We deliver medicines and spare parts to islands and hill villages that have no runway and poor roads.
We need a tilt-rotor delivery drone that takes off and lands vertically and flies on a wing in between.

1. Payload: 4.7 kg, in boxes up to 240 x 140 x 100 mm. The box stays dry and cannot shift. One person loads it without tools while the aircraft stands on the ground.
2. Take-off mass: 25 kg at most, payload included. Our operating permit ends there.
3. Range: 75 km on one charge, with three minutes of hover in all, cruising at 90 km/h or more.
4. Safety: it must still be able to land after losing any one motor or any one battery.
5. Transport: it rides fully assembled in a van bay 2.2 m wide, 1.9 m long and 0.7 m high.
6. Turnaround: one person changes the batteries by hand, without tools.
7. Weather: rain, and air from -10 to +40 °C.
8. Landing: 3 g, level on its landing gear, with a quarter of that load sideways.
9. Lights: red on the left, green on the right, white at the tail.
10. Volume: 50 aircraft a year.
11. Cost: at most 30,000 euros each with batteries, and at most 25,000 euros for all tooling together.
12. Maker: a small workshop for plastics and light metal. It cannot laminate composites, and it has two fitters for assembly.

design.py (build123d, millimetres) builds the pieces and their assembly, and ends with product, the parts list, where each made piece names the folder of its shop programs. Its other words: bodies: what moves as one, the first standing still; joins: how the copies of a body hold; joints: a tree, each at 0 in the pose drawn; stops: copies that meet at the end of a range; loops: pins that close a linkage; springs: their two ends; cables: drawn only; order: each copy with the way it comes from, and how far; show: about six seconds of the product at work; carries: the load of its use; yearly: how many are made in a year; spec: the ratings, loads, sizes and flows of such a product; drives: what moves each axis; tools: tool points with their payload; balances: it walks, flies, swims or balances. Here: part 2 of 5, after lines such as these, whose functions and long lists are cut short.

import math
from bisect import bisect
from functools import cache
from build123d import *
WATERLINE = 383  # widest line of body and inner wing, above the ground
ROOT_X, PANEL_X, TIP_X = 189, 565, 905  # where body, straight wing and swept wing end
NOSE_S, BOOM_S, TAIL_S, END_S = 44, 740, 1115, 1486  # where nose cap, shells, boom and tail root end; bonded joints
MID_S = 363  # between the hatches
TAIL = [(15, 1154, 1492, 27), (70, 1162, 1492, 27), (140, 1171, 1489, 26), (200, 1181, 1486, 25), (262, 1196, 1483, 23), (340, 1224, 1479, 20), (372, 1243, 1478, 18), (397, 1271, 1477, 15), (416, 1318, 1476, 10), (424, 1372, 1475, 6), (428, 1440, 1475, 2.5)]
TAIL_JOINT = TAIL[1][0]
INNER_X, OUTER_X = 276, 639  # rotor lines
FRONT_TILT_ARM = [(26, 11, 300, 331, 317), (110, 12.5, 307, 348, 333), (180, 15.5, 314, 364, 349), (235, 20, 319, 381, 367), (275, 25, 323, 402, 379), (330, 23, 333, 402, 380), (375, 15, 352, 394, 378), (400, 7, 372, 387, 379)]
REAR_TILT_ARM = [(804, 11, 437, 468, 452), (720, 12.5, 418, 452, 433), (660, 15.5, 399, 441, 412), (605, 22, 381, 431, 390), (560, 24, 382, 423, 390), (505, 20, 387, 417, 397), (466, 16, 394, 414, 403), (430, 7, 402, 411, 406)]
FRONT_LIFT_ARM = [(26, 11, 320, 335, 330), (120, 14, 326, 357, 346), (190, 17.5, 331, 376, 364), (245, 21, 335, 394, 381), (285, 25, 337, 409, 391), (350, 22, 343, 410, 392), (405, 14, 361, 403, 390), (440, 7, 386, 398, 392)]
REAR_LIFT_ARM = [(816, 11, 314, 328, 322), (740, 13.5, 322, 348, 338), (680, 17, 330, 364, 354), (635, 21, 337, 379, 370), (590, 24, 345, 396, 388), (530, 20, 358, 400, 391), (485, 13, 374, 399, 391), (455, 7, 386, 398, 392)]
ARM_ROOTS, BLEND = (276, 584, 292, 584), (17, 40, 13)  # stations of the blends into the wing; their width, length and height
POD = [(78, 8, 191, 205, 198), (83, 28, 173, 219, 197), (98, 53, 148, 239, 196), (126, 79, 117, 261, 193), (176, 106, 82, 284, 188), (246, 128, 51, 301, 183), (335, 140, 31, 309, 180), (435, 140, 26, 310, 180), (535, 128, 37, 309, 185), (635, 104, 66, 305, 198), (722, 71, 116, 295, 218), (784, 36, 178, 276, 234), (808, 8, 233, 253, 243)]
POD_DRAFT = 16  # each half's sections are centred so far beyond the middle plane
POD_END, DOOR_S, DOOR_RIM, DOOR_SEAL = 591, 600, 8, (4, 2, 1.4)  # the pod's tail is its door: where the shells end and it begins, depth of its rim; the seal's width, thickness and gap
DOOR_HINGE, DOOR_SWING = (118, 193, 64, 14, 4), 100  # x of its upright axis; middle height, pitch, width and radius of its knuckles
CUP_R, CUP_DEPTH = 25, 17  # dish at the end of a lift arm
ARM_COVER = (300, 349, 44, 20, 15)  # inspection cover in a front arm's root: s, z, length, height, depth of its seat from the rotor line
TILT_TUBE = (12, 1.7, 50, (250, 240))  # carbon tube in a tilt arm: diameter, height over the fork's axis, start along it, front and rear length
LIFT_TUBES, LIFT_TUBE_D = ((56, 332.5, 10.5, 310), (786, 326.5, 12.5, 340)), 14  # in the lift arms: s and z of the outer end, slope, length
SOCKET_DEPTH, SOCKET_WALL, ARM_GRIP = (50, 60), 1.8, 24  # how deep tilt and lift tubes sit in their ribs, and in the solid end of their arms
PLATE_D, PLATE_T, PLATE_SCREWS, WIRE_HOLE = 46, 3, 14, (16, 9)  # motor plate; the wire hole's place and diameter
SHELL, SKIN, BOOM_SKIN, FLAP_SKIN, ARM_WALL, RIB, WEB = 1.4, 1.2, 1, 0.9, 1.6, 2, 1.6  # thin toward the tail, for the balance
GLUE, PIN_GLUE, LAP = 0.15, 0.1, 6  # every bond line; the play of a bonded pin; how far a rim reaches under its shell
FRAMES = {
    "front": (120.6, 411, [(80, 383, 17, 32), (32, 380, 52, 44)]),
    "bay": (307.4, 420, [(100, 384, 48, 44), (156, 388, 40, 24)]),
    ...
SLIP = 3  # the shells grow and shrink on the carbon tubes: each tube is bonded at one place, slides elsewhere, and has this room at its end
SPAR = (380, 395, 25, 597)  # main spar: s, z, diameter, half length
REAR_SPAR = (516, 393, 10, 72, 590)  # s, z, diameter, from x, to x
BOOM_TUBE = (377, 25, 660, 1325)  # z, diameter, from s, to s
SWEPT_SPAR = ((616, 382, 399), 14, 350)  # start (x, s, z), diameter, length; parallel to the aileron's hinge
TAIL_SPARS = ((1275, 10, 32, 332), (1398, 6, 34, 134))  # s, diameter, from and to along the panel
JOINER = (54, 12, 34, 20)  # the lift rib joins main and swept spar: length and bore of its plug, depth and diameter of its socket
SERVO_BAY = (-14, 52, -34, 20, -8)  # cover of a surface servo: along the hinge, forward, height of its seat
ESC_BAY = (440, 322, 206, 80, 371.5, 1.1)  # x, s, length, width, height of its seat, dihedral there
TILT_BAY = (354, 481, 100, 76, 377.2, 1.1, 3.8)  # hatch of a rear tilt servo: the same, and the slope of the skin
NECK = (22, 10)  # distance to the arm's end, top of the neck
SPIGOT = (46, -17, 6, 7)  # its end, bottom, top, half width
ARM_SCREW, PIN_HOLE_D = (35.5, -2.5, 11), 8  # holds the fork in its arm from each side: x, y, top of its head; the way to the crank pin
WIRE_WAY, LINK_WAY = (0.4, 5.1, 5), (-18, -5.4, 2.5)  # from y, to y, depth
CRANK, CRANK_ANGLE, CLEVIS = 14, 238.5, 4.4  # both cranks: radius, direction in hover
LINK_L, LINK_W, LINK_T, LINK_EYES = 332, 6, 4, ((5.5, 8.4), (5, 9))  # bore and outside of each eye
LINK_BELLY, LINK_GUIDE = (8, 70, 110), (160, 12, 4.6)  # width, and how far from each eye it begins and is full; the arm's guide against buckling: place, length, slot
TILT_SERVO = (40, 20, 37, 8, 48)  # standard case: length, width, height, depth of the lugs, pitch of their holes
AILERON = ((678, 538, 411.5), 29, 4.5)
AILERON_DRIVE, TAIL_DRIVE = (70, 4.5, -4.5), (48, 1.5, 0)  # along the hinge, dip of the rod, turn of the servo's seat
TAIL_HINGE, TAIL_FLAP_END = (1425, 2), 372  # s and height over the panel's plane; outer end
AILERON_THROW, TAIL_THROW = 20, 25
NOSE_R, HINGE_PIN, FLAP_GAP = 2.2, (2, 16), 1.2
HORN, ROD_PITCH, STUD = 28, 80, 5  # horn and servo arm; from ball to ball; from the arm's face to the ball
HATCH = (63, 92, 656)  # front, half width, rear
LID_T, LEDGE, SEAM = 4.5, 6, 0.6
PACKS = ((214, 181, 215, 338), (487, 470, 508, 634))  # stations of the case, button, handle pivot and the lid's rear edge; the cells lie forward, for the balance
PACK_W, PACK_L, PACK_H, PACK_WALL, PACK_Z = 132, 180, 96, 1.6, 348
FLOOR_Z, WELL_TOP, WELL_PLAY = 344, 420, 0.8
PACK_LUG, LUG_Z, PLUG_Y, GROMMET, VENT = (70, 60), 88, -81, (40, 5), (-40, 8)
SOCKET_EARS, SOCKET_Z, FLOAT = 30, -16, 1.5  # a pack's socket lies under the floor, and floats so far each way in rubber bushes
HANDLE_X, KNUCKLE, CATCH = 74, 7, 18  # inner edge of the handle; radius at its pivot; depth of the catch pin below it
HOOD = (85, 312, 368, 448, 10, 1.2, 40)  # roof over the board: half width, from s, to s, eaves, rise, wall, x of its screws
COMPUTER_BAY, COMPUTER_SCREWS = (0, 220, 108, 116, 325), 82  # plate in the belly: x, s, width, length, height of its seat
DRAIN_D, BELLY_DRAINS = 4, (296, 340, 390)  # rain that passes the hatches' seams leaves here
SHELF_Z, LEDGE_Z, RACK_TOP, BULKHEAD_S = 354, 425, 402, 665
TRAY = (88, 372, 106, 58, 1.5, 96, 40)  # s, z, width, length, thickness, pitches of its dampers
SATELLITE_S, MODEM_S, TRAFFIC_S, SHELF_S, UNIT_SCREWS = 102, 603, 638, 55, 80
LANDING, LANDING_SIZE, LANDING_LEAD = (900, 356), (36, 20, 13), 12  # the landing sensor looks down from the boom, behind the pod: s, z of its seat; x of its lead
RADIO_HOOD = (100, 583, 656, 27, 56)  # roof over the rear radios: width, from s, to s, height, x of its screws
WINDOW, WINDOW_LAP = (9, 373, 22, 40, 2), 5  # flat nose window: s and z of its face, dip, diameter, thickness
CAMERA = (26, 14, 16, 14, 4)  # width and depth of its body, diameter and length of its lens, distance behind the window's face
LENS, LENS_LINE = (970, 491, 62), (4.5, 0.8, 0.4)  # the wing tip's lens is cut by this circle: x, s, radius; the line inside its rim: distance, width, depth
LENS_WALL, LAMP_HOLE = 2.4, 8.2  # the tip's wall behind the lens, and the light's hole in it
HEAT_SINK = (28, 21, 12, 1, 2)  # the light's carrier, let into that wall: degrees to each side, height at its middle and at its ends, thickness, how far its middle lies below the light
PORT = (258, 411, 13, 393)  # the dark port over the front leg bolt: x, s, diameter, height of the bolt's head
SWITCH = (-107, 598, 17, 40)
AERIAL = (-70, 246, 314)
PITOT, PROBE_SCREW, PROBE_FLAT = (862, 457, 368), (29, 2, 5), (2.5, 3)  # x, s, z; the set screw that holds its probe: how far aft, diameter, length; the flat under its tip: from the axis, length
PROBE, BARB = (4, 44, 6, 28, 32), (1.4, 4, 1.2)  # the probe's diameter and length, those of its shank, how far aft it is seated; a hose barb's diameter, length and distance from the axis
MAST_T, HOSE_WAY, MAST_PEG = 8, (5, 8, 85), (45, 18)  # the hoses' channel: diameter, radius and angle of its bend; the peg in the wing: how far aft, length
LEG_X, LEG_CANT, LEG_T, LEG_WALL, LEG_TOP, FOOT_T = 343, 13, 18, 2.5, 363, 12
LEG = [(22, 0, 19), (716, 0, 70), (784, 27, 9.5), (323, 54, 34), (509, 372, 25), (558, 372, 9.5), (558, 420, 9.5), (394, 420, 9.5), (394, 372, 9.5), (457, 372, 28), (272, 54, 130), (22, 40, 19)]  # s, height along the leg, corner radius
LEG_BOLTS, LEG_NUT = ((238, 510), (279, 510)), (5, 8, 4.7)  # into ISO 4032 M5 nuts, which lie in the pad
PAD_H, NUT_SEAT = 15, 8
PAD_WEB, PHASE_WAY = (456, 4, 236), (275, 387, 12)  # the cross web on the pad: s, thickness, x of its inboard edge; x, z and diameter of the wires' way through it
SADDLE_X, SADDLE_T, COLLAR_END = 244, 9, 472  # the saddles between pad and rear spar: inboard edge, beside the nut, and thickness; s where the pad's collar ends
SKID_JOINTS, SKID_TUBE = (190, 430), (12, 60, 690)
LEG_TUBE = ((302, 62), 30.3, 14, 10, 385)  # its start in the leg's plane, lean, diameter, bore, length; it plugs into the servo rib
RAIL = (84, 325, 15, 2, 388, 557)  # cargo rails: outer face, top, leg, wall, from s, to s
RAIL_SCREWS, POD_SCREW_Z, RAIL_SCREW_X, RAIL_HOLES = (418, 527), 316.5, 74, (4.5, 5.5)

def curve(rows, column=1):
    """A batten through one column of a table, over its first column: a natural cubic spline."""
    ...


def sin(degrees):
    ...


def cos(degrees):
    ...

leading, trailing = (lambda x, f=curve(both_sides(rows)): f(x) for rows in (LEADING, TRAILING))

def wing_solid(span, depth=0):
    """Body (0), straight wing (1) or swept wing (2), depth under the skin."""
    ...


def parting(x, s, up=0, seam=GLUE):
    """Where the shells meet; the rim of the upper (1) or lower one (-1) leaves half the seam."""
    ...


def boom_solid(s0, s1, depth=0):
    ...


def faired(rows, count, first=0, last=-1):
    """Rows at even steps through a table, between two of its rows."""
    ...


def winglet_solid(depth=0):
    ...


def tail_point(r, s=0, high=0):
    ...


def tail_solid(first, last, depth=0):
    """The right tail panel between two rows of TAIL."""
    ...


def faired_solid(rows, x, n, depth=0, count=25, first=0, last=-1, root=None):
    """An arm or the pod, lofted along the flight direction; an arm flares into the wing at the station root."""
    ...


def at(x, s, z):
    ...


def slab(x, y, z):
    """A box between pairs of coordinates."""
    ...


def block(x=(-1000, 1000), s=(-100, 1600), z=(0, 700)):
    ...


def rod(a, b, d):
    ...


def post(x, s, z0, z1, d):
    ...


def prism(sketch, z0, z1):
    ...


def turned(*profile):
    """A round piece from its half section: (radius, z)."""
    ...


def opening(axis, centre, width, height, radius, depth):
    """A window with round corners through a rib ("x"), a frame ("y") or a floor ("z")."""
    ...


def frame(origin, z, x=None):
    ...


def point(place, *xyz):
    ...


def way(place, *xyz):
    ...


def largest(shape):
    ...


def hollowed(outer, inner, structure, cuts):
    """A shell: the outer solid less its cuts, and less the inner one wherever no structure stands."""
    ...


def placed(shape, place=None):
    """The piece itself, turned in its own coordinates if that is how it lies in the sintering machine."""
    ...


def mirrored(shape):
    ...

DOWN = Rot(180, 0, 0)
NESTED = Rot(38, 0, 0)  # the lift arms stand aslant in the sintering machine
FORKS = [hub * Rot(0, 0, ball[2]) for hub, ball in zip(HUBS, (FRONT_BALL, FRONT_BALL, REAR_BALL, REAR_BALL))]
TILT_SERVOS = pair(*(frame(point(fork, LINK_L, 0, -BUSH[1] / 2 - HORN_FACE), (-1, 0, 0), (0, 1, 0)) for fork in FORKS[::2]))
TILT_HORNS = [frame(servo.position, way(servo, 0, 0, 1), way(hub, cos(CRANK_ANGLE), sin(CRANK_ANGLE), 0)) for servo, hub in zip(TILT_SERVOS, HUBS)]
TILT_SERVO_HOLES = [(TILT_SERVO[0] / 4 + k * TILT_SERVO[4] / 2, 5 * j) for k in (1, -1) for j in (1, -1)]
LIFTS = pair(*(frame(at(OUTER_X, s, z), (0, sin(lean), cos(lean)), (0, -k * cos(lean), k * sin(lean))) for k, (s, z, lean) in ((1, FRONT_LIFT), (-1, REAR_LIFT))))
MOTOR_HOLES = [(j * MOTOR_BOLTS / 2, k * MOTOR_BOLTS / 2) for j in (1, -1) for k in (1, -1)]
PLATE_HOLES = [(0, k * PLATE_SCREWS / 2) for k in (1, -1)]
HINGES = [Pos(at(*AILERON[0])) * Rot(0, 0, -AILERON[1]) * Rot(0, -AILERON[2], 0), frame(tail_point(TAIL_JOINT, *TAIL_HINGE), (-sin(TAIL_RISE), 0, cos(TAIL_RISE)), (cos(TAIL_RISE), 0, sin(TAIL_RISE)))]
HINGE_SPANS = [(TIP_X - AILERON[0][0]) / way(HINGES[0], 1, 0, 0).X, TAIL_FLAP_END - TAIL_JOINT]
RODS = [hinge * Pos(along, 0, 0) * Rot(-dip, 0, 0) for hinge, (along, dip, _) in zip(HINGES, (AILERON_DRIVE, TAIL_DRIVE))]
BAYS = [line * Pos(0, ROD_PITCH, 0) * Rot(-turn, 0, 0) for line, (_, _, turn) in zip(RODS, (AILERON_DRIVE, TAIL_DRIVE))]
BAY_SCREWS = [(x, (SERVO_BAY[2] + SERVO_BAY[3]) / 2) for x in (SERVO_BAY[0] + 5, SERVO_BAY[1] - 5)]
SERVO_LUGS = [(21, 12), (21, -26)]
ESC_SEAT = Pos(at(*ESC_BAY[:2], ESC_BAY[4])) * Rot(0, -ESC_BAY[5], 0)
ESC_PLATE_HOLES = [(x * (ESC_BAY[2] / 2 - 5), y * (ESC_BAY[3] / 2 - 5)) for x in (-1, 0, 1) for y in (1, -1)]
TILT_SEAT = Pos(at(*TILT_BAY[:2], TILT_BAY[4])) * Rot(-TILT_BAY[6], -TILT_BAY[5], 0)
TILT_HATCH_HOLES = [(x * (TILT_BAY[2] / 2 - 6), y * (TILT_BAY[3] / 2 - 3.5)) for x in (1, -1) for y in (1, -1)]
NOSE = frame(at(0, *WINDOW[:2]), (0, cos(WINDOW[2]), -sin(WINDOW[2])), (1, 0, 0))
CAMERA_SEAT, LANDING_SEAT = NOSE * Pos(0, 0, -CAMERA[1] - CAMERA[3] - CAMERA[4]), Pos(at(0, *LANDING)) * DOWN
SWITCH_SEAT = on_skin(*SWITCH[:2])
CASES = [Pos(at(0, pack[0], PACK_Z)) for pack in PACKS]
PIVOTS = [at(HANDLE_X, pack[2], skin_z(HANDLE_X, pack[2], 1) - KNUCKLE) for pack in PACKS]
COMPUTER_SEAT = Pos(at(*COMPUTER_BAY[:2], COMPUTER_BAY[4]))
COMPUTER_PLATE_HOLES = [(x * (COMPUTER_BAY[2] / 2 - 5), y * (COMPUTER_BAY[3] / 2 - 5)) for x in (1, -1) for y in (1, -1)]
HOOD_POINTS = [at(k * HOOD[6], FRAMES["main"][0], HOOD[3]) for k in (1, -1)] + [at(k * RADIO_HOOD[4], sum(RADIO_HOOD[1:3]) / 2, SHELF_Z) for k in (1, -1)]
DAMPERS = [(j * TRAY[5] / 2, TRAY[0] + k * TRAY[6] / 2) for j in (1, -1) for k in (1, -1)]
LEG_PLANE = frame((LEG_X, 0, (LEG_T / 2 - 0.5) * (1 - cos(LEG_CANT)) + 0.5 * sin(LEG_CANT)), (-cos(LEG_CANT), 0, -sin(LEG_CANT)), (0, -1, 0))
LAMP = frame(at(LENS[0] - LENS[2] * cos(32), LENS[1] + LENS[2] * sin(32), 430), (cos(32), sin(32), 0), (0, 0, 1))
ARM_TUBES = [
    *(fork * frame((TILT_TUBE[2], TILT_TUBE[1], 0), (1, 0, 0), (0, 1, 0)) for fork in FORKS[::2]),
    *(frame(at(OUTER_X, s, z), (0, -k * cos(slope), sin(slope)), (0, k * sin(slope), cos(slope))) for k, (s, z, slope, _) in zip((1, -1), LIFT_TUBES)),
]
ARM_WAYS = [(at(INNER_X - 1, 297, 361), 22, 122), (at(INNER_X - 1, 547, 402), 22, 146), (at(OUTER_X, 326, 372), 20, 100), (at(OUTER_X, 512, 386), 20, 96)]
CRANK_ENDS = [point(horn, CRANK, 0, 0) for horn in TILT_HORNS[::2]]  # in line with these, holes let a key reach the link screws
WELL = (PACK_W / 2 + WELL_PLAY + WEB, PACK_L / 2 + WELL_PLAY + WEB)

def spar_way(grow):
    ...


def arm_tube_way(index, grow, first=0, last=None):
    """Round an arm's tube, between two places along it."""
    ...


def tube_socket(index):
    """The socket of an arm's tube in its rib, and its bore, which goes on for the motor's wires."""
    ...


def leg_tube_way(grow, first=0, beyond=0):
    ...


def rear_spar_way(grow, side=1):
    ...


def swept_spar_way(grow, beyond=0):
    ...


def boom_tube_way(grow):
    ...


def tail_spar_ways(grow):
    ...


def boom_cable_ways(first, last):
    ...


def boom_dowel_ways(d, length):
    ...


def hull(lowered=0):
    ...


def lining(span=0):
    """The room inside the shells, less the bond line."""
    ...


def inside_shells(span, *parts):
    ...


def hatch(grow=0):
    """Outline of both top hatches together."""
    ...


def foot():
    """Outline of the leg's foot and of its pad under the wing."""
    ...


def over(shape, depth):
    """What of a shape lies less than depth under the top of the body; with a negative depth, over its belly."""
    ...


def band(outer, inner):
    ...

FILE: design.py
def well(which, more, holes):
    """A battery well with a flared mouth and a drained floor. It carries the pack's socket."""
    s, case, (half_w, half_l) = PACKS[which][0], CASES[which], WELL
    hangers = [case * slab((k * (SOCKET_EARS - 4.5), k * (SOCKET_EARS + 10)), (PLUG_Y - 10.5, PLUG_Y + 11), (SOCKET_Z - 5.5, FLOOR_Z - PACK_Z - 1)) for k in (1, -1)]
    with BuildPart() as mouth:
        with BuildSketch(Plane.XY.offset(WELL_TOP - 5)):
            RectangleRounded(2 * (half_w - WEB), 2 * (half_l - WEB), 3.8)
        extrude(amount=5, taper=-8)
    with BuildPart() as piece:
        add([block((-half_w, half_w), (s - half_l, s + half_l), (FLOOR_Z - 2, WELL_TOP)), *hangers, *more])
        add([opening("z", at(0, s, FLOOR_Z + 50), 2 * (half_w - WEB), 2 * (half_l - WEB), 3.8, 100), Pos(0, -s, 0) * mouth.part], mode=Mode.SUBTRACT)
        add([case * opening("z", (0, PLUG_Y, SOCKET_Z + 10), 2 * SOCKET_EARS + 15, 17.5, 2, 20), *(case * rod((k * SOCKET_EARS, PLUG_Y, 0), (k * SOCKET_EARS, PLUG_Y, -30), 4) for k in (1, -1))], mode=Mode.SUBTRACT)
        add([opening("x", at(0, s + ds, 384), long, 46, 12, 2 * half_w + 1) for ds, long in ((-56, 48), (-4, 40), (62, 36))] + [opening("y", at(0, s, 385), 100, 44, 12, 2 * half_l + 1)], mode=Mode.SUBTRACT)
        add([post(k * (half_w - 9), s + j * (half_l - 9), FLOOR_Z - 3, FLOOR_Z + 1, 2 * DRAIN_D) for k in (1, -1) for j in (1, -1)], mode=Mode.SUBTRACT)
        add(holes, mode=Mode.SUBTRACT)
    return piece.part


def make_front_well():
    """Its floor is the vision computer's roof; its rear wall is open toward the board."""
    socket = Pos(at(*AERIAL[:2], PACK_Z)) * turned((0, -40), (4.1, -40), (4.1, -8), (1.8, -8), (1.8, -4), (0, -4))
    return well(0, [inside_shells(0, post(*AERIAL[:2], 310, FLOOR_Z - 1, 13))], [socket, opening("y", at(0, FRAMES["bay"][0], FLOOR_Z + 66), PACK_W - 20, 100, 12, 8)])


def make_rear_well():
    """The spars are bonded in its sleeves, and nowhere else; its four posts carry the cargo rails."""
    half_w, first = WELL[0], FRAMES["main"][0] + RIB / 2
    webs = [block((k * (half_w - WEB), k * half_w), (first, PACKS[1][0]), (FLOOR_Z - 2, WELL_TOP - 6)) for k in (1, -1)]
    sleeves = [rod(at(-half_w - 12, *SPAR[:2]), at(half_w + 12, *SPAR[:2]), SPAR[2] + 2 * WEB)] + [rod(at(k * (half_w - 1), *REAR_SPAR[:2]), at(k * (half_w + 20), *REAR_SPAR[:2]), REAR_SPAR[2] + 2 * WEB) for k in (1, -1)]
    posts = [solid for k in (1, -1) for s in RAIL_SCREWS for solid in (post(k * RAIL_SCREW_X, s, RAIL[1], PACK_Z + 12, 10), block((k * (half_w - 1), k * RAIL_SCREW_X), (s - 3, s + 3), (FLOOR_Z - 2, PACK_Z + 12)))]
    seats = [post(k * RAIL_SCREW_X, s, RAIL[1] - 1, RAIL[1] + 11, 5) for k in (1, -1) for s in RAIL_SCREWS]
    return well(1, [*webs, *sleeves, *posts], [*seats, opening("z", at(0, PACKS[1][0] - 10, FLOOR_Z), 72, 120, 14, 6), spar_way(GLUE), rear_spar_way(GLUE), rear_spar_way(GLUE, -1)])


def make_board_hood():
    """Sheds the water from the lids' seams to both sides of the power board."""
    half, first, last, eaves, rise, wall, _ = HOOD
    with BuildPart() as hood:
        with BuildSketch(Plane.XZ.offset(first)):
            Polygon((-half, eaves - 4), (-half, eaves + 1.6), (0, eaves + 1.6 + rise), (half, eaves + 1.6), (half, eaves - 4), align=None)
        extrude(amount=last - first)
        with BuildSketch(Plane.XZ.offset(first + wall)):
            Polygon((wall - half, eaves - 5), (wall - half, eaves + 0.5), (0, eaves + 0.4 + rise), (half - wall, eaves + 0.5), (half - wall, eaves - 5), align=None)
        extrude(amount=last - first - 2 * wall, mode=Mode.SUBTRACT)
        add([rod(p, p + Vector(0, 0, 7.5), 8) for p in HOOD_POINTS[:2]])
        add([rod(p + Vector(0, 0, low), p + Vector(0, 0, 12), d) for p in HOOD_POINTS[:2] for low, d in ((0, 3.2), (2, 6))], mode=Mode.SUBTRACT)
    return hood.part


def make_radio_hood():
    """Keeps the water from the rear latch off the radios; their leads leave under its side walls."""
    width, first, last, height, ears = RADIO_HOOD
    middle = at(0, (first + last) / 2, SHELF_Z)
    with BuildPart() as hood:
        add(Pos(middle) * unit(width, last - first, height, 4))
        add(opening("z", middle + Vector(0, 0, 1), 2 * ears + 9, 9, 4, 2))
        add([opening("z", middle, width - 2, last - first - 2, 3, 2 * height - 2.6), opening("x", at(0, MODEM_S, SHELF_Z), 18, 32, 4, width + 2)], mode=Mode.SUBTRACT)
        add([rod(p, p + Vector(0, 0, 3), 3.2) for p in HOOD_POINTS[2:]], mode=Mode.SUBTRACT)
    return hood.part


def shelf(half, first, last, top=SHELF_Z):
    return block((-half, half), (first, last), (top - WEB, top))


def make_nose_shelf():
    """Carries the flight controllers' tray."""
    last = FRAMES["front"][0] - RIB / 2
    with BuildPart() as piece:
        add(inside_shells(0, shelf(120, SHELF_S, last), *(block((k * 38, k * (38 + RIB)), (SHELF_S + 5, last), (320, SHELF_Z - 1)) for k in (1, -1))))
        add([post(x, s, SHELF_Z - 1, TRAY[1] - 8, 9) for x, s in DAMPERS])
        add([post(x, s, TRAY[1] - 16, TRAY[1], 4) for x, s in DAMPERS], mode=Mode.SUBTRACT)
        add(opening("z", at(0, last - 19, SHELF_Z), 64, 28, 8, 6), mode=Mode.SUBTRACT)
    return piece.part


def make_radio_rack():
    """A shelf under the rear hatch for modem and traffic receiver, and the socket of the boom's tube."""
    first, last = FRAMES["rear"][0] + RIB / 2, FRAMES["boom"][0] - RIB / 2
    screws = [(k * UNIT_SCREWS / 2, MODEM_S) for k in (1, -1)] + [(p.X, -p.Y) for p in HOOD_POINTS[2:]]
    with BuildPart() as piece:
        add(inside_shells(0, shelf(80, first, last), block((-84, 84), (BULKHEAD_S, BULKHEAD_S + RIB), (300, RACK_TOP))))
        add([rod(at(0, BOOM_TUBE[2] - 2, BOOM_TUBE[0]), at(0, BULKHEAD_S + 24, BOOM_TUBE[0]), BOOM_TUBE[1] + 4), *(post(*p, SHELF_Z - 9, SHELF_Z - 1, 7) for p in screws)])
        add([boom_tube_way(GLUE), *(post(*p, SHELF_Z - 10, SHELF_Z + 1, 2.3) for p in screws), *(opening("y", at(k * 48, BULKHEAD_S + 1, 378), 50, 32, 6, 7) for k in (1, -1))], mode=Mode.SUBTRACT)
        add([opening("z", at(0, (BULKHEAD_S + last) / 2 + 1, SHELF_Z), 84, 52, 12, 6), opening("z", at(0, MODEM_S, SHELF_Z), 40, 20, 8, 6), opening("y", at(0, BULKHEAD_S + 1, 326), 72, 40, 8, 7)], mode=Mode.SUBTRACT)
    return piece.part


def hatch_rim(which):
    """The ledge that a lid seals on, with brackets for the pins that its handle hooks under."""
    p, span = PIVOTS[which], block(s=((0, MID_S), (MID_S, BOOM_S))[which])
    with BuildPart() as rim:
        add(over(band(LAP, -LEDGE) & span, LEDGE + 2.5))
        add([slab((k * inner, k * (HATCH[1] + LAP - 1)), (p.Y - 5, p.Y + 5), (p.Z - CATCH - 5, p.Z - CATCH + high)) for k in (1, -1) for inner, high in ((HANDLE_X + 5, 5), (HATCH[1] - LEDGE + 2, 40))])
        if which:
            add(SWITCH_SEAT * slab((-12, 16), (-24, 24), (-6, 5)))
        add(lining(), mode=Mode.INTERSECT)
        add(over(prism(hatch(), 400, 520), LEDGE), mode=Mode.SUBTRACT)
        add([rod((k * HANDLE_X, p.Y, p.Z - CATCH), (k * (HANDLE_X + 16), p.Y, p.Z - CATCH), 4 + PIN_GLUE) for k in (1, -1)], mode=Mode.SUBTRACT)
        if which:
            add([SWITCH_SEAT * opening("z", (0, 0, 0), SWITCH[2] + grow, SWITCH[3] + grow, 2, depth) for grow, depth in ((0.3, 4), (-3.7, 34))], mode=Mode.SUBTRACT)
    return placed(rim.part)


def make_front_hatch_rim():
    return hatch_rim(0)


def make_rear_hatch_rim():
    return hatch_rim(1)


# ================================================================ nose, belly and boom
def make_nose_cap():
    """The window lies in a shallow dish, on a ledge, with room for its elastic bead. A lip lies inside the shells, and a sleeve holds the camera."""
    with BuildPart() as bore:
        with BuildSketch(Plane.XZ):
            with Locations((0, WATERLINE + 5)):
                Ellipse(58, 38)
        extrude(amount=NOSE_S + 2 * LAP)
    with BuildPart() as outer:
        add(hull() & block(s=(-10, NOSE_S)))
        add(inside_shells(0, block(s=(NOSE_S - 1, NOSE_S + LAP))))
    with BuildPart() as lip:
        add(block(s=(NOSE_S - RIB, NOSE_S + 2 * LAP)))
        add(bore.part, mode=Mode.SUBTRACT)
    (r, seat), (body, deep, lens, long, back) = (WINDOW[3] / 2, -WINDOW[4] - GLUE), CAMERA
    clear, shoulder = r - WINDOW_LAP, -back - long
    dish = turned((0, 11), (r + 32, 11), (r + 2, 0), (r + 0.5, 0), (r + 0.5, seat), (clear, seat), (clear, -3), (lens / 2 + 0.5, -6), (lens / 2 + 0.5, shoulder - 1), (0, shoulder - 1))
    backing = turned((0, 12), (r + 33, 12), (r + 33, 9.7), (r + 2.5, -1.6), (r + 2, -4), (clear + 1.5, -4), (lens / 2 + 2, -7.2), (lens / 2 + 2, shoulder), (0, shoulder))
    sleeve, pocket = opening("z", (0, 0, shoulder + WEB - deep / 2), body + 2 * WEB, body + 2 * WEB, 3.5, deep), opening("z", (0, 0, shoulder - deep / 2), body + 2 * GLUE, body + 2 * GLUE, 2.1, deep)
    return placed(hollowed(outer.part, wing_solid(0, SHELL) & block(s=(-10, NOSE_S + 9)), [lip.part, NOSE * backing, NOSE * sleeve], [NOSE * dish, NOSE * pocket]))


def make_hatch_gasket():
    """Foam strip round the hatches, squeezed by three tenths."""
    with BuildPart() as gasket:
        add(over(band(-1.2, -5.2), LEDGE - 0.05))
        add(hull(LID_T - 0.6), mode=Mode.INTERSECT)
    return placed(gasket.part)


def make_boom():
    """A pocket in its belly holds the landing sensor."""
    width, length, height = LANDING_SIZE
    pocket = [opening("z", (0, 0, height), width + 2 * GLUE, length + 2 * GLUE, 3.1, 2 * height), rod((LANDING_LEAD, 0, 1), (LANDING_LEAD, 0, -3), 8)]
    ways = [boom_tube_way(GLUE), *boom_dowel_ways(4.1, 8.5), *(opening("y", at(k * x, BOOM_S, z), w, h, 8, 8) for x, z, w, h in FRAMES["boom"][2] for k in (1, -1))]
    with BuildPart() as inside:
        add([block((-99, 99), s, (300, 460)) for s in ((BOOM_S - 1, BOOM_S + RIB), (930, 930 + WEB), (TAIL_S - RIB, TAIL_S + 1))])
        add([*boom_dowel_ways(9, 11), *(rod(at(0, s - 14, BOOM_TUBE[0]), at(0, s + 14, BOOM_TUBE[0]), BOOM_TUBE[1] + 4) for s in (BOOM_S, 930, TAIL_S))])
        add(LANDING_SEAT * opening("z", (0, 0, height - SKIN), width + 2 * WEB, length + 2 * WEB, 4.5, 2 * height))
        add([*ways, *boom_cable_ways(920, TAIL_S + 2)], mode=Mode.SUBTRACT)
    return placed(hollowed(boom_solid(BOOM_S, TAIL_S), boom_solid(BOOM_S, TAIL_S, BOOM_SKIN), inside.part, [LANDING_SEAT * solid for solid in pocket]))


# ================================================================ wing
def between(x0, x1):
    return block((x0, x1), (200, 760), (350, 460))

@cache
def make_servo_rib_right():
    """The hard point for two tilt arms, their servos and a leg, whose pad stands through the lower shell.

    Its flanged inboard web runs unbroken over both spars. The servos come out of the outboard web with their arms on:
    the front one by the cooling plate's opening, the rear one by its own hatch.
    A cross web, two saddles round the rear spar and a collar on the lower shell hold the pad against the leverage of the leg.
    """
    length, width, height, lug_depth, _ = TILT_SERVO
    x, inner, rear_crank = TILT_SERVOS[0].position.X + lug_depth, PORT[0], CRANK_ENDS[1]
    mounts = [servo * slab((-20, 40), (-30, 30), (0, -lug_depth)) for servo in TILT_SERVOS[::2]]
    webs = [block((inner, x - 0.5), (s - 1.2, s + 1.2), (350, 430)) for s in (270, 306, PORT[1], 540, 564)]
    spans, (web_s, web_t, web_x), (way_x, way_z, way_d) = ((SADDLE_X, inner + 8), (x - lug_depth, x)), PAD_WEB, PHASE_WAY
    sleeves = [spar_way(WEB) & between(inner - 12, x + 8), *(rear_spar_way(WEB) & between(*span) for span in spans)]
    saddles = [block(span, (REAR_SPAR[0] - SADDLE_T / 2, REAR_SPAR[0] + SADDLE_T / 2), (LEG_TOP, 430)) for span in spans]
    cross_web = block((web_x, x - 0.5), (web_s - web_t / 2, web_s + web_t / 2), (LEG_TOP, 430)) - rod(at(way_x, web_s - web_t, way_z), at(way_x, web_s + web_t, way_z), way_d)
    collar = prism(offset(foot(), LAP, mode=Mode.PRIVATE) - offset(foot(), -1, mode=Mode.PRIVATE), LEG_TOP, WATERLINE) & block(s=(SPAR[0], COLLAR_END))
    flanges = between(inner - 8, inner + 6) + collar - wing_solid(1, SHELL + GLUE + 2.4)
    keel = block((INNER_X - 1.2, INNER_X + 1.2), (540, 582), (350, 400))
    sockets = [tube_socket(k) for k in (0, 1)]
    with BuildPart() as rib:
        extrude(Pos(0, 0, LEG_TOP) * foot(), amount=PAD_H, dir=(0, 0, 1))
        add(prism(offset(foot(), -2.5, mode=Mode.PRIVATE), LEG_TOP + 2.5, WATERLINE) & block(s=(PORT[1] + 10, 468)), mode=Mode.SUBTRACT)
        add([post(*PORT[:2], LEG_TOP, WATERLINE, PORT[2] + 2), block((inner - 1.2, inner + 1.2), (PORT[1], 520), (LEG_TOP, WATERLINE)), leg_tube_way(4, LEG_TUBE[4] - 40, 2) & block(z=(LEG_TOP, 430))])
        add(inside_shells(1, between(x - WEB, x), between(inner - 1.2, inner + 1.2), *mounts, *webs, *sleeves, *saddles, cross_web, flanges, keel, post(*PORT[:2], WATERLINE - 3, 430, PORT[2] + 4)))
        add([brace & prism(foot(), LEG_TOP, WATERLINE) for brace in (*saddles, cross_web, mounts[1])])
        add([socket for socket, _ in sockets])
        add([spar_way(GLUE), rear_spar_way(GLUE), leg_tube_way(GLUE, beyond=1), *(bore for _, bores in sockets for bore in bores)], mode=Mode.SUBTRACT)
        add([servo * opening("z", (length / 4, 0, -height / 2), length + 0.8, width + 0.6, 1, height + 6) for servo in TILT_SERVOS[::2]], mode=Mode.SUBTRACT)
        add([horn * opening("z", (CRANK / 2, 0, -5), CRANK + 7.8, 7.8, 3.85, 12) for horn in TILT_HORNS[::2]] + [block((x - 9, x + 1), (-rear_crank.Y - 5, -rear_crank.Y + 4), (rear_crank.Z - 2, 420))], mode=Mode.SUBTRACT)
        add([servo * rod((a, b, 1), (a, b, -20), 2.3) for servo in TILT_SERVOS[::2] for a, b in TILT_SERVO_HOLES], mode=Mode.SUBTRACT)
        # ways for the links, for a key to their screws, and for the leads
        add([fork * slab((0, LINK_L), (-40, LINK_WAY[1]), (-4, 4)) for fork in FORKS[::2]] + [rod(p, p - Vector(40, 0, 0), 6.5) for p in CRANK_ENDS], mode=Mode.SUBTRACT)
        add([opening("x", at(INNER_X, 436, 393), 30, 22, 6, 60), opening("x", at(inner, 335, 393), 36, 16, 6, 6), opening("x", at(x - 4, 331, 402.5), 16, 6, 2.9, 14), block((x - 8.5, x + 9), (472, 502.2), (LEG_TOP + 12, 379))], mode=Mode.SUBTRACT)
        add([Pos(at(web, 285, z)) * Rot(-16, 0, 0) * opening("x", (0, 0, 0), 24, high, 5, 6) for web, z, high in ((inner, 389, 17), (x - 1, 387, 22))], mode=Mode.SUBTRACT)
        add([Pos(at(*PORT[:2], 0)) * turned((0, 350), (2.75, 350), (2.75, PORT[3]), (PORT[2] / 2, PORT[3]), (PORT[2] / 2, 430), (0, 430)), *(post(*p, 350, WATERLINE, 5.5) for p in LEG_BOLTS)], mode=Mode.SUBTRACT)
        with BuildSketch(Plane.XY.offset(LEG_TOP + NUT_SEAT)):
            with Locations([(across_x, -s) for across_x, s in LEG_BOLTS]):
                RegularPolygon(LEG_NUT[1] / 2 + GLUE, 6, major_radius=False, rotation=90)
        extrude(amount=PAD_H - NUT_SEAT + 1, mode=Mode.SUBTRACT)
    return placed(rib.part)


def make_servo_rib_left():
    return mirrored(make_servo_rib_right())


def plate_rim(span, seat, length, width, screws):
    """Seat of a cooling plate in the lower shell."""
    with BuildPart() as rim:
        add(seat.inverse() * inside_shells(span, seat * opening("z", (0, 0, -1), length + 2 * LAP, width + 2 * LAP, 5 + LAP, 14)))
        add(opening("z", (0, 0, 3), length, width, 5, 6))
        add([opening("z", (0, 0, 6), length - 4, width - 4, 3, 8), opening("z", (0, 0, 0), length - 18, width - 18, 4, 8), opening("z", (0, 0, -5), length + 0.6, width + 0.6, 5.3, 10)], mode=Mode.SUBTRACT)
        add([rod((x, y, 0), (x, y, 9), 7) for x, y in screws])
        add([rod((x, y, -1), (x, y, 10), 2.3) for x, y in screws], mode=Mode.SUBTRACT)
    return placed(rim.part)


def make_computer_rim():
    return plate_rim(0, COMPUTER_SEAT, *COMPUTER_BAY[2:4], COMPUTER_PLATE_HOLES)


@cache
def make_controller_rim_right():
    return plate_rim(1, ESC_SEAT, *ESC_BAY[2:4], ESC_PLATE_HOLES)


def make_controller_rim_left():
    return mirrored(make_controller_rim_right())


@cache
def make_tilt_rim_right():
    """Seat of the rear tilt servo's hatch, open toward the servo."""
    length, width = TILT_BAY[2:4]
    with BuildPart() as rim:
        add(TILT_SEAT.inverse() * inside_shells(1, TILT_SEAT * opening("z", (LAP / 2, 0, -1), length + LAP, width + 2 * LAP, 4, 6.6)))
        add(opening("z", (0, 0, 1), length, width, 4, 2))
        add([opening("z", (-10, 0, 0), length + 10, width - 14, 4, 12), opening("z", (0, 0, -5), length + 0.6, width + 0.6, 4.3, 10)], mode=Mode.SUBTRACT)
        add([rod((x, y, 0), (x, y, 6), 6) for x, y in TILT_HATCH_HOLES])
        add([rod((x, y, -1), (x, y, 7), 1.7) for x, y in TILT_HATCH_HOLES], mode=Mode.SUBTRACT)
    return placed(rim.part)


def make_tilt_rim_left():
    return mirrored(make_tilt_rim_right())


@cache
def make_lift_rib_right():
    """A box that takes the tubes of both lift arms and the swept spar."""
    (plug, bore, depth, socket), (s, z, d, end) = JOINER, SPAR
    start, along, half = at(*SWEPT_SPAR[0]), way(HINGES[0], 1, 0, 0), LIFT_TUBE_D / 2 + SOCKET_WALL
    webs = [block((OUTER_X + k * (half - 1), OUTER_X + k * (half + 1)), (296, 530), (350, 430)) for k in (1, -1)]
    ties = [block((OUTER_X - half, OUTER_X + half), (station - 1.2, station + 1.2), (350, 430)) for station in (310, 356, 464, 508)]
    sockets = [tube_socket(k) for k in (2, 3)]
    with BuildPart() as rib:
        add(frame(at(end + SLIP, s, z), (1, 0, 0)) * turned((bore / 2, -plug), (d / 2 - 2, -plug), (d / 2 - 1 - GLUE, 1 - plug), (d / 2 - 1 - GLUE, 0), (d / 2, 0), (d / 2, OUTER_X - half - end - SLIP), (0, OUTER_X - half - end - SLIP), (0, -15), (bore / 2, -20)))
        add([rod(start - along * 6, start + along * (depth + 8), socket), inside_shells(2, *webs, *ties), *(tube for tube, _ in sockets)])
        add([swept_spar_way(GLUE), *(way_in for _, bores in sockets for way_in in bores)], mode=Mode.SUBTRACT)
        add([opening("x", at(OUTER_X, station, high), wide, tall, 4, 4 * half) for station, high, wide, tall in ((334, 406, 30, 12), (436, 405, 26, 14))] + [opening("y", at(OUTER_X, 356, 407), 11, 13, 5, 5)], mode=Mode.SUBTRACT)
    return placed(rib.part)


def make_lift_rib_left():
    return mirrored(make_lift_rib_right())


def cove(surface):
    """The room that a flap takes out of its wing or tail panel."""
    with BuildPart() as tool:
        with BuildSketch(Plane.YZ.offset(-60)):
            Circle(NOSE_R + 0.4)
            with Locations((0.3, 0)):
                Rectangle(130, 90, align=(Align.MAX, Align.CENTER))
        extrude(amount=440)
    return HINGES[surface] * tool.part


def hinge_pin_ways(surface, d):
    return [HINGES[surface] * rod((end - HINGE_PIN[1] / 2 - 0.5, 0, 0), (end + HINGE_PIN[1] / 2 + 0.5, 0, 0), d) for end in (0, HINGE_SPANS[surface])]


def bay_frame(surface):
    """What stays solid round a surface servo: the cover's seat and the bosses."""
    x0, x1, y0, y1, seat = SERVO_BAY
    return [BAYS[surface] * solid for solid in (slab((x0 - 2, x1 + 2), (y0 - 2, y1 + 2), (-20, seat + 2)), *(rod((x, y, 1), (x, y, 45), 6) for x, y in SERVO_LUGS), *(rod((x, y, seat), (x, y, seat + 8), 6) for x, y in BAY_SCREWS))]


def bay_cut(surface):
    x0, x1, y0, y1, seat = SERVO_BAY
    with BuildPart() as bay:
        add([opening("z", ((x0 + x1) / 2, (y0 + y1) / 2, seat - 6), x1 - x0 + 0.6, y1 - y0 + 0.6, 4, 12), slab((-3, 42), (y0 + 3.5, y1 - 3.5), (seat - 1, seat + 3))])
        add([rod((x, y, 0), (x, y, 7), 1.7) for x, y in SERVO_LUGS] + [rod((x, y, seat - 1), (x, y, seat + 7), 1.7) for x, y in BAY_SCREWS])
    return BAYS[surface] * bay.part


@cache
def make_aileron_spar_right():
    """Closes the wing ahead of the aileron, and carries its inner hinge pin and its servo."""
    (x0, x1, y0, y1, seat), inner_end, bay = SERVO_BAY, AILERON[0][0], BAYS[0]
    spar = HINGES[0] * slab((-60, 320), (-130, NOSE_R + RIB), (-45, 45)) & between(inner_end - RIB, TIP_X + 1)
    brackets = [bay * slab((x - 3, x1 + 1), (y - 1, y + 1), (2, 45)) for x, y in SERVO_LUGS] + [bay * slab((x1, x1 + RIB), (3 - ROD_PITCH, y1 + 2), (-20, 45))]
    with BuildPart() as piece:
        add(inside_shells(2, spar, rod(point(HINGES[0], -12, 0, 0), HINGES[0].position, 6), *bay_frame(0), *brackets))
        add(bay * opening("z", ((x0 + x1) / 2, (y0 + y1) / 2, seat + 1), x1 - x0, y1 - y0, 4, 2))
        add([cove(0) & between(inner_end, TIP_X + 5), hinge_pin_ways(0, HINGE_PIN[0] + 0.25)[0], bay_cut(0), swept_spar_way(GLUE)], mode=Mode.SUBTRACT)
    return placed(piece.part, HINGES[0].inverse())


def make_aileron_spar_left():
    return mirrored(make_aileron_spar_right())


def heat_sink_patch(grow=0):
    """In the light's frame, X up: a barrel-shaped patch of the cylinder behind the lens."""
    angle, middle, ends, thick, drop = HEAT_SINK
    reach = (LENS[2] + thick) * sin(angle)
    with BuildPart() as patch:
        with BuildSketch(Plane.XY.offset(-2 * thick)):
            with BuildLine():
                arcs = [ThreePointArc((k * ends / 2 - drop, -reach), (k * middle / 2 - drop, 0), (k * ends / 2 - drop, reach)) for k in (1, -1)]
                for end in (0, 1):
                    Line(arcs[0] @ end, arcs[1] @ end)
            make_face()
            if grow:
                offset(amount=grow)
        extrude(amount=reach, dir=(0, 0, 1))
        add(frame((0, 0, LENS[2]), (1, 0, 0)) * tube(2 * (LENS[2] + thick + grow), 2 * (LENS[2] - grow), -middle, middle), mode=Mode.INTERSECT)
    return patch.part


def make_light_heat_sink():
    """Rolled aluminium strip that spreads the light's heat to the skin."""
    (angle, middle, *_), radius = HEAT_SINK, LENS[2]
    with BuildPart() as sink:
        add(heat_sink_patch())
        with BuildSketch(Plane.YZ):
            Polygon((0, radius), *((2 * k * radius * sin(angle), radius - 2 * radius * cos(angle)) for k in (-1, 1)), align=None)
        extrude(amount=middle, both=True, mode=Mode.INTERSECT)
        Hole(LAMP_HOLE / 2)
    return sink.part


@cache
def make_wing_tip_right():
    with BuildPart() as room:
        add(winglet_solid(SKIN))
        add([block(x=(890, TIP_X + RIB)), block(s=(400, LENS[1])), post(*LENS[:2], 380, 470, 2 * (LENS[2] + LENS_WALL)), swept_spar_way(WEB, SLIP), block((890, TIP_X + 11), (650, 760))], mode=Mode.SUBTRACT)
    with BuildPart() as tip:
        add(winglet_solid())
        add(room.part, mode=Mode.SUBTRACT)
        add([post(*LENS[:2], 380, 470, 2 * LENS[2]), swept_spar_way(GLUE, SLIP), *hinge_pin_ways(0, HINGE_PIN[0] + 0.25), opening("x", at(TIP_X, 596, 429), 64, 12, 5, 9)], mode=Mode.SUBTRACT)
        add([LAMP * heat_sink_patch(GLUE), LAMP * rod((0, 0, 2), (0, 0, -8), LAMP_HOLE), rod(point(LAMP, 0, 0, -7), at(TIP_X - 2, 516, 428), 5)], mode=Mode.SUBTRACT)
    return placed(tip.part)


def make_wing_tip_left():
    return mirrored(make_wing_tip_right())


@cache
def make_green_lens():
    inside, wide, deep = LENS_LINE
    with BuildPart() as line:
        add(Pos(at(*LENS[:2], 0)) * tube(2 * (LENS[2] - inside) + wide, 2 * (LENS[2] - inside) - wide, 380, 470))
        add(winglet_solid(deep), mode=Mode.SUBTRACT)
    with BuildPart() as lens:
        add(winglet_solid())
        add(post(*LENS[:2], 380, 470, 2 * (LENS[2] - GLUE)), mode=Mode.INTERSECT)
        add([LAMP * rod((0, 0, -2), (0, 0, 8), 11), line.part], mode=Mode.SUBTRACT)
    return placed(lens.part)


def make_red_lens():
    return mirrored(make_green_lens())


def flap_blank(surface, throw, back=0):
    """A flap's section: a round nose, and bevels that let it swing."""
    lean = math.tan(math.radians(throw + 4))
    with BuildPart() as blank:
        with BuildSketch(Plane.YZ.offset(-60)):
            Polygon((-back, 0), (-back - 40 * lean, 40), (-125, 40), (-125, -40), (-back - 40 * lean, -40), align=None)
            if not back:
                Circle(NOSE_R)
        extrude(amount=440)
    return HINGES[surface] * blank.part


def flap(surface, throw, outer, inner, ends, root):
    """A hollow flap with its horn; root gives two points of the horn inside the flap."""
    hinge, along = HINGES[surface], (AILERON_DRIVE, TAIL_DRIVE)[surface][0]
    eye = point(hinge.inverse() * RODS[surface], 0, 0, -HORN)
    with BuildPart() as room:
        add(inner)
        add(flap_blank(surface, throw, 3.5), mode=Mode.INTERSECT)
        add([*ends(FLAP_GAP + 2), hinge * slab((along - 1, along + 6), (-130, 9), (-45, 45))], mode=Mode.SUBTRACT)
    with BuildPart() as horn:
        with BuildSketch(Plane.YZ.offset(along)):
            Polygon(root[0], root[1], (eye.Y - 3.4, eye.Z - 2.9), (eye.Y + 4.2, eye.Z + 1.5), align=None)
            with Locations((eye.Y, eye.Z)):
                Circle(4.5)
                Circle(2, mode=Mode.SUBTRACT)
        extrude(amount=5)
    with BuildPart() as piece:
        add(outer)
        add(flap_blank(surface, throw), mode=Mode.INTERSECT)
        add(ends(FLAP_GAP), mode=Mode.SUBTRACT)
        add(hinge * horn.part)
        add(room.part, mode=Mode.SUBTRACT)
        add([*hinge_pin_ways(surface, HINGE_PIN[0] + PIN_GLUE), *(hinge * rod((x, -1, root[0][1] * 0.7), (x, -16, root[0][1] * 0.45), 4.5) for x in (along - 22, HINGE_SPANS[surface] - 60))], mode=Mode.SUBTRACT)
    return placed(piece.part, hinge.inverse())


@cache
def make_aileron_right():
    def ends(gap):
        # the ends lean in under the skin, because the hinge is swept
        return [Pos(point(HINGES[0], end, 0, 2.5) + Vector(k * gap, 0, 0)) * Rot(11, 0, 0) * Rot(0, -lean, yaw) * slab((0, -200 * k), (-150, 150), (-60, 60)) for end, k, lean, yaw in ((0, 1, 12, 0), (HINGE_SPANS[0], -1, -21, -3.5))]

    return flap(0, AILERON_THROW, wing_solid(2), wing_solid(2, FLAP_SKIN), ends, ((-12, -17), (-36, -16)))


def make_aileron_left():
    return mirrored(make_aileron_right())


def hose_way():
    """The middle of the hoses' channel: from the probe's seat, round a bend, and up through the mast."""
    (x, s, z), (_, radius, angle), seat = PITOT, HOSE_WAY, PROBE[4]
    bend = [at(x, s + seat + BARB[1] + radius * sin(a), z + radius * (1 - cos(a))) for a in (0, angle / 2, angle)]
    return [at(x, s + seat, z), *bend, bend[-1] + at(0, cos(angle), sin(angle)) * 42]


@cache
def make_pitot_mast_right():
    """The hoses are fed down its channel and pushed on the probe's barbs outside; the probe then slides back to its shoulder."""
    (x, s, z), (*_, shank, held, seat), (peg, long), marks = PITOT, PROBE, MAST_PEG, hose_way()
    boss, reach = frame(at(x, s + PROBE_SCREW[0], z), (1, 0, 0)), shank / 2 + PROBE_SCREW[2]
    with BuildPart() as channel:
        with BuildLine() as path:
            Line(marks[0] + (0, 1, 0), marks[1])
            ThreePointArc(*marks[1:4])
            Line(*marks[3:])
        with BuildSketch(Plane(path.line @ 0, z_dir=path.line % 0)):
            Circle(HOSE_WAY[0] / 2)
        sweep(path=path.line)
    with BuildPart() as mast:
        with BuildSketch(Plane.YZ.offset(x)):
            Polygon((-s - 16, z + 2), (-s - 42, z - 4), (-s - 48, z), (-s - 66, z + 48), (-s - 34, z + 48), align=None)
        extrude(amount=MAST_T / 2, both=True)
        fillet(mast.edges().filter_by(lambda e: e.length > 40), 3)
        add(rod(at(x, s + seat - held, z), at(x, s + 44, z), shank + 4))
        add(wing_solid(2, -GLUE), mode=Mode.SUBTRACT)
        add(opening("z", at(x, s + peg, z + 39), MAST_T, long, MAST_T / 2 - 0.1, 18))
        add(boss * turned((0, 0), (4.2, 0), (2.4, reach), (0, reach)))
        add(boss * rod((0, 0, 0), (0, 0, reach), 0.85 * PROBE_SCREW[1]), mode=Mode.SUBTRACT)
        add([rod(at(x, s, z), marks[0], shank + PIN_GLUE), channel.part], mode=Mode.SUBTRACT)
    return placed(mast.part)


def make_pitot_mast_left():
    return mirrored(make_pitot_mast_right())


# ================================================================ arms
def arm(index, rows, x, n, span, ribs, head):
    """A hollow arm that slides onto its tube and is bonded to it; its root is a saddle on the wing, with a wider bond line at the leading edge."""
    in_front, nose = ARM_ROOTS[index] < MID_S, parting(x, 0).Z
    ahead = Pos(0, 0.5 if in_front else 0, 0)
    with BuildPart() as room:
        add(faired_solid(rows, x, n, ARM_WALL, root=ARM_ROOTS[index]))
        add([arm_tube_way(index, 40, -80, ARM_GRIP), *ribs], mode=Mode.SUBTRACT)
        add(ahead * wing_solid(span, -GLUE - ARM_WALL) - opening("z", *ARM_WAYS[index], 6, 44), mode=Mode.SUBTRACT)
    with BuildPart() as piece:
        add(faired_solid(rows, x, n, root=ARM_ROOTS[index]))
        if head:
            add(head)
        if in_front:
            add((ahead * wing_solid(span, -GLUE)) & block(z=(0, nose + 7)), mode=Mode.SUBTRACT)
        add(wing_solid(span, -GLUE if index else -GLUE / 3) & block(z=(nose if in_front else 0, 700)), mode=Mode.SUBTRACT)
        add([solid for solid in room.part.solids() if solid.volume > 1000], mode=Mode.SUBTRACT)
        add(arm_tube_way(index, GLUE, -0.5), mode=Mode.SUBTRACT)
    return largest(piece.part)


def tilt_arm(index, rows, n, more):
    fork, (end, bottom, top, half), (middle, long, slot) = FORKS[2 * index], SPIGOT, LINK_GUIDE
    guide = fork * slab((middle - long / 2, middle + long / 2), (LINK_WAY[0] - 3, TILT_TUBE[1] + 2), (-20, 20))
    with BuildPart() as piece:
        add(arm(index, rows, INNER_X, n, 1, [guide, *more], None))
        # the socket for the fork, with ways for the link and the wires
        add([fork * slab((0, NECK[0] + GLUE), (-30, 30), (-20, 20)), fork * slab((0, end + 1), (bottom - GLUE, top + GLUE), (-half - GLUE, half + GLUE)), fork * slab((0, NECK[0] + 2), (bottom - 1.7, top + 1.7), (-half - 0.6, half + 0.6))], mode=Mode.SUBTRACT)
        add([fork * slab((0, TILT_TUBE[2] + ARM_GRIP + 1), (LINK_WAY[0] - 0.4, -2), (-3, 3)), fork * slab((middle - long, middle + long), (LINK_WAY[0] - 0.4, 0), (-slot / 2, slot / 2)), arm_tube_way(index, -1.5, -6, 1)], mode=Mode.SUBTRACT)
        add([fork * turn * Pos(ARM_SCREW[0], k * ARM_SCREW[1], ARM_SCREW[2]) * turned((0, -6), (1.6, -6), (1.6, -1.8), (3.4, 0), (3.4, 3), (0, 3)) for turn, k in ((Location(), 1), (DOWN, -1))], mode=Mode.SUBTRACT)
    return piece.part


def cover_way(grow, depth):
    s, z, length, height, seat = ARM_COVER
    return opening("x", at(INNER_X + seat + 10 - depth / 2, s, z), length + 2 * grow, height + 2 * grow, height / 2 + grow - 0.5, 20 + depth)


ARM_COVER_SCREW = frame(at(INNER_X + ARM_COVER[4] + 2, ARM_COVER[0] - 13, ARM_COVER[1]), (1, 0, 0), (0, 1, 0))


@cache
def make_front_tilt_arm_right():
    s, z = ARM_COVER[:2]
    with BuildPart() as piece:
        add(tilt_arm(0, FRONT_TILT_ARM, (3.5, 3), [cover_way(2, 2), ARM_COVER_SCREW * rod((0, 0, 0), (0, 0, -9), 6)]))
        add([cover_way(0, 0), opening("x", at(INNER_X + 16, s + 5, z), 26, 13, 6, 12), ARM_COVER_SCREW * rod((0, 0, 0), (0, 0, -10), 1.7)], mode=Mode.SUBTRACT)
        add(block(s=(leading(INNER_X) + 7, 420), z=(WATERLINE + 5, 430)), mode=Mode.SUBTRACT)  # the saddle's lip over the wing is blunted
    return placed(piece.part)


def make_front_tilt_arm_left():
    return mirrored(make_front_tilt_arm_right())


@cache
def make_arm_cover_right():
    with BuildPart() as cover:
        add(faired_solid(FRONT_TILT_ARM, INNER_X, (3.5, 3), root=ARM_ROOTS[0]))
        add(cover_way(-0.3, 0), mode=Mode.INTERSECT)
        add([ARM_COVER_SCREW * rod((0, 0, z), (0, 0, 12), d) for z, d in ((0, 4.8), (-4, 2.5))], mode=Mode.SUBTRACT)
    return placed(cover.part)


def make_arm_cover_left():
    return mirrored(make_arm_cover_right())


@cache
def make_rear_tilt_arm_right():
    with BuildPart() as piece:
        add(tilt_arm(1, REAR_TILT_ARM, (3, 3.5), []))
        # the feather edges of its saddle are blunted
        add([block(s=(400, 612), z=(360, WATERLINE + 1)), block(s=(400, 454))], mode=Mode.SUBTRACT)
    return placed(piece.part)


def make_rear_tilt_arm_left():
    return mirrored(make_rear_tilt_arm_right())


def lift_arm(index, rows, feather):
    seat = LIFTS[2 * (index - 2)]
    with BuildPart() as cup:
        with BuildSketch(Plane.XZ):
            with BuildLine():
                Polyline((0, -CUP_DEPTH), (0, 0), (CUP_R, 0), (CUP_R, -3))
                EllipticalCenterArc((0, -3), CUP_R, CUP_DEPTH - 3, start_angle=-90, arc_size=90)
            make_face()
        revolve(axis=Axis.Z)
    with BuildPart() as piece:
        add(arm(index, rows, OUTER_X, (3.5, 2.6), 2, [], seat * Rot(0, 0, 180) * cup.part))
        # the seat of the motor plate, its inserts, the way to the motor's screws and the wires' way
        add([seat * rod((0, 0, -0.3), (0, 0, 30), 2 * CUP_R + 2), seat * rod((0, 0, -PLATE_T), (0, 0, 1), PLATE_D + 0.4)], mode=Mode.SUBTRACT)
        add([seat * rod((x, y, 0), (x, y, -30), 6.4) for x, y in MOTOR_HOLES] + [seat * rod((x, y, 0), (x, y, -PLATE_T - 8), 4) for x, y in PLATE_HOLES], mode=Mode.SUBTRACT)
        add([seat * rod((WIRE_HOLE[0], 0, 0), (WIRE_HOLE[0], 0, -9), WIRE_HOLE[1]), rod(point(seat, WIRE_HOLE[0], 0, -7.5), point(ARM_TUBES[index], 0, 0, 2), 8)], mode=Mode.SUBTRACT)
        add(feather, mode=Mode.SUBTRACT)  # the saddle's lip over the wing is blunted
    return placed(piece.part, NESTED.inverse())


@cache
def make_front_lift_arm_right():
    return lift_arm(2, FRONT_LIFT_ARM, Pos(at(OUTER_X, 277, 400)) * Rot(0, 0, -25) * slab((-50, 50), (0, -40), (0, 20)))


def make_front_lift_arm_left():
    return mirrored(make_front_lift_arm_right())


@cache
def make_rear_lift_arm_right():
    return lift_arm(3, REAR_LIFT_ARM, Pos(parting(OUTER_X, trailing(OUTER_X) + 1.5)) * Rot(0, 0, -17) * slab((-60, 60), (0, 40), (-1, 20)))


def make_rear_lift_arm_left():
    return mirrored(make_rear_lift_arm_right())


# ================================================================ tail
def tail_rib(first, last):
    return HINGES[1] * slab((first - TAIL_JOINT, last - TAIL_JOINT), (-100, 300), (-30, 30))


def tail_cable_ways():
    return [rod(tail_point(TAIL_JOINT - 6, s), tail_point(TAIL_JOINT + 6, s), 12) for s in (1215, 1310)]


def make_tail_root():
    """The end of the boom with the stubs of both panels."""
    ways = [*tail_spar_ways(GLUE), hinge_pin_ways(1, HINGE_PIN[0] + 0.25)[0], *tail_cable_ways()]
    with BuildPart() as right:
        add([tail_rib(TAIL_JOINT - WEB, 90), *tail_spar_ways(SKIN), rod(point(HINGES[1], -11, 0, 0), HINGES[1].position, 6)])
        add(ways, mode=Mode.SUBTRACT)
    with BuildPart() as inside:
        add([block((-40, 40), s, (330, 430)) for s in ((TAIL_S - 1, TAIL_S + RIB), (END_S - RIB, END_S + 1))] + [block((-45, 45), (s - 0.8, s + 0.8), (330, 430)) for s, *_ in TAIL_SPARS])
        add([rod(at(0, s - 12, BOOM_TUBE[0]), at(0, s + 12, BOOM_TUBE[0]), BOOM_TUBE[1] + 3) for s in (TAIL_S, TAIL_SPARS[0][0])] + [right.part, right.part.mirror(Plane.YZ)])
        add([boom_tube_way(GLUE), *ways, *(w.mirror(Plane.YZ) for w in ways), *boom_cable_ways(TAIL_S - 2, TAIL_S + 5), *(rod(at(0, first, z), at(0, first + 8, z), d) for first, z, d in ((END_S - 5, 387, 12.2), (1394, 385, 14), (1271, 396, 8)))], mode=Mode.SUBTRACT)
    with BuildPart() as outer:
        add([boom_solid(TAIL_S, END_S), tail_solid(0, 1), tail_solid(0, 1).mirror(Plane.YZ)])
    with BuildPart() as inner:
        add([boom_solid(TAIL_S, END_S, BOOM_SKIN), tail_solid(0, 1, FLAP_SKIN), tail_solid(0, 1, FLAP_SKIN).mirror(Plane.YZ)])
    return placed(hollowed(outer.part, inner.part, inside.part, [block((-22, 22), (END_S, 1500))]))


@cache
def make_tail_panel_right():
    last = len(TAIL) - 1
    with BuildPart() as inside:
        add([tail_rib(60, TAIL_JOINT + WEB), tail_rib(220, 220 + SKIN), *tail_spar_ways(SKIN), HINGES[1] * slab((-10, 380), (-100, NOSE_R + 2), (-30, 30)), *bay_frame(1)])
        add([*tail_spar_ways(GLUE), *tail_cable_ways(), *(rod(tail_point(215, s), tail_point(227, s), 12) for s in (1235, 1335))], mode=Mode.SUBTRACT)
    return placed(hollowed(tail_solid(1, last), tail_solid(1, last - 2, FLAP_SKIN), inside.part, [cove(1) & tail_rib(60, TAIL_FLAP_END), hinge_pin_ways(1, HINGE_PIN[0] + 0.25)[1], bay_cut(1)]), HINGES[1].inverse())


def make_tail_panel_left():
    return mirrored(make_tail_panel_right())

@cache
def make_tail_flap_right():
    def ends(gap):
        return [tail_rib(0, TAIL_JOINT + gap), tail_rib(TAIL_FLAP_END - gap, 460)]

    return flap(1, TAIL_THROW, tail_solid(1, len(TAIL) - 1), tail_solid(1, len(TAIL) - 2, FLAP_SKIN), ends, ((-6, -6), (-28, -4)))


def make_tail_flap_left():
    return mirrored(make_tail_flap_right())


# ================================================================ legs, skids and pod
def leg_solid(depth):
    with BuildPart() as solid:
        with BuildSketch() as outline:
            Polygon(*(corner[:2] for corner in LEG), align=None)
            for s, high, radius in LEG:
                fillet(outline.vertices().sort_by_distance((s, high, 0))[0], radius)
            if depth:
                offset(amount=-depth)
        extrude(amount=LEG_T / 2 - depth, both=True)
        fillet(solid.edges().group_by(Axis.Z)[0] + solid.edges().group_by(Axis.Z)[-1], LEG_T / 2 - depth - 0.5)
    return LEG_PLANE * solid.part


def skid_tube_way(grow):
    d, first, last = SKID_TUBE
    return LEG_PLANE * rod((first, d, 0), (last, d, 0), d + 2 * grow)


@cache
def leg_and_skid():
    with BuildPart() as room:
        add(leg_solid(LEG_WALL))
        add([LEG_PLANE * slab((s - 10, s + 10), (-5, 100), (-12, 12)) for s in (*SKID_JOINTS, 70, 680)] + [LEG_PLANE * slab((150, 600), high, (-12, 12)) for high in ((76, 90), (215, 225), (325, 430))], mode=Mode.SUBTRACT)
    with BuildPart() as leg:
        add(leg_solid(0))
        add(block(z=(LEG_TOP - 2, 500)), mode=Mode.SUBTRACT)
        add([prism(foot(), LEG_TOP - FOOT_T, LEG_TOP), post(*PORT[:2], LEG_TOP - 16, LEG_TOP - 1, 12)])
        add(room.part, mode=Mode.SUBTRACT)
        add([skid_tube_way(GLUE), leg_tube_way(GLUE), post(*PORT[:2], LEG_TOP - 14, LEG_TOP + 1, 6), *(post(x, s, LEG_TOP - FOOT_T - 1, LEG_TOP + 1, 5.5) for x, s in LEG_BOLTS)], mode=Mode.SUBTRACT)
        add([LEG_PLANE * rod((s - 12, 30, 0), (s + 12, 30, 0), 8) for s in SKID_JOINTS], mode=Mode.SUBTRACT)
    return leg.part


def skid_ends():
    return [block(s=(0, SKID_JOINTS[0]), z=(-5, 110)), block(s=(SKID_JOINTS[1], 800), z=(-5, 110))]


@cache
def make_leg_right():
    with BuildPart() as leg:
        add(leg_and_skid())
        add(skid_ends(), mode=Mode.SUBTRACT)
    return placed(leg.part, LEG_PLANE.inverse())


def make_leg_left():
    return mirrored(make_leg_right())


def skid_end(which):
    """The skid's ends stand upright, so that they serve both sides."""
    with BuildPart() as end:
        add(leg_and_skid())
        add(skid_ends()[which], mode=Mode.INTERSECT)
    return placed(end.part, Rot(90, 0, 0) * LEG_PLANE.inverse())


def make_skid_nose():
    return skid_end(0)


def make_skid_tail():
    return skid_end(1)


def pod_side(depth=0, beyond=0):
    """The pod's right half, to so far beyond its middle plane; the halves meet with a little draft"""
    rows, short = [(s, half + POD_DRAFT, *heights) for s, half, *heights in POD], min(round(depth / 3), 3)
    with BuildPart() as side:
        add(faired_solid(rows, -POD_DRAFT, (2, 2.5), depth, 37, short, -1 - short))
        with BuildSketch():
            first, last = POD[0][0] + depth + 0.4, POD[-1][0] - depth - 0.4
            Polygon((-beyond, -first + beyond / 20), (-beyond, -last - beyond / 20), (200, -last + 10), (200, -first - 10), align=None)
        extrude(amount=400, dir=(0, 0, 1), mode=Mode.INTERSECT)
    return side.part


@cache
def pod_solid(depth=0):
    side = pod_side(depth)
    return side.fuse(side.mirror(Plane.YZ), glue=True)


def pod_x(s, z):
    """The pod's half width."""
    half, bottom, top, mid = (curve(faired(POD, 37), k)(s) for k in (1, 2, 3, 4))
    high, power = (top - mid, 2) if z > mid else (mid - bottom, 2.5)
    return (half + POD_DRAFT) * (1 - (abs(z - mid) / high) ** power) ** (1 / power) - POD_DRAFT


DOOR_AXIS, RIM_S = Pos(at(DOOR_HINGE[0], DOOR_S, DOOR_HINGE[1])), DOOR_S - DOOR_SEAL[2]  # x outward, y forward; the face that the seal lies on
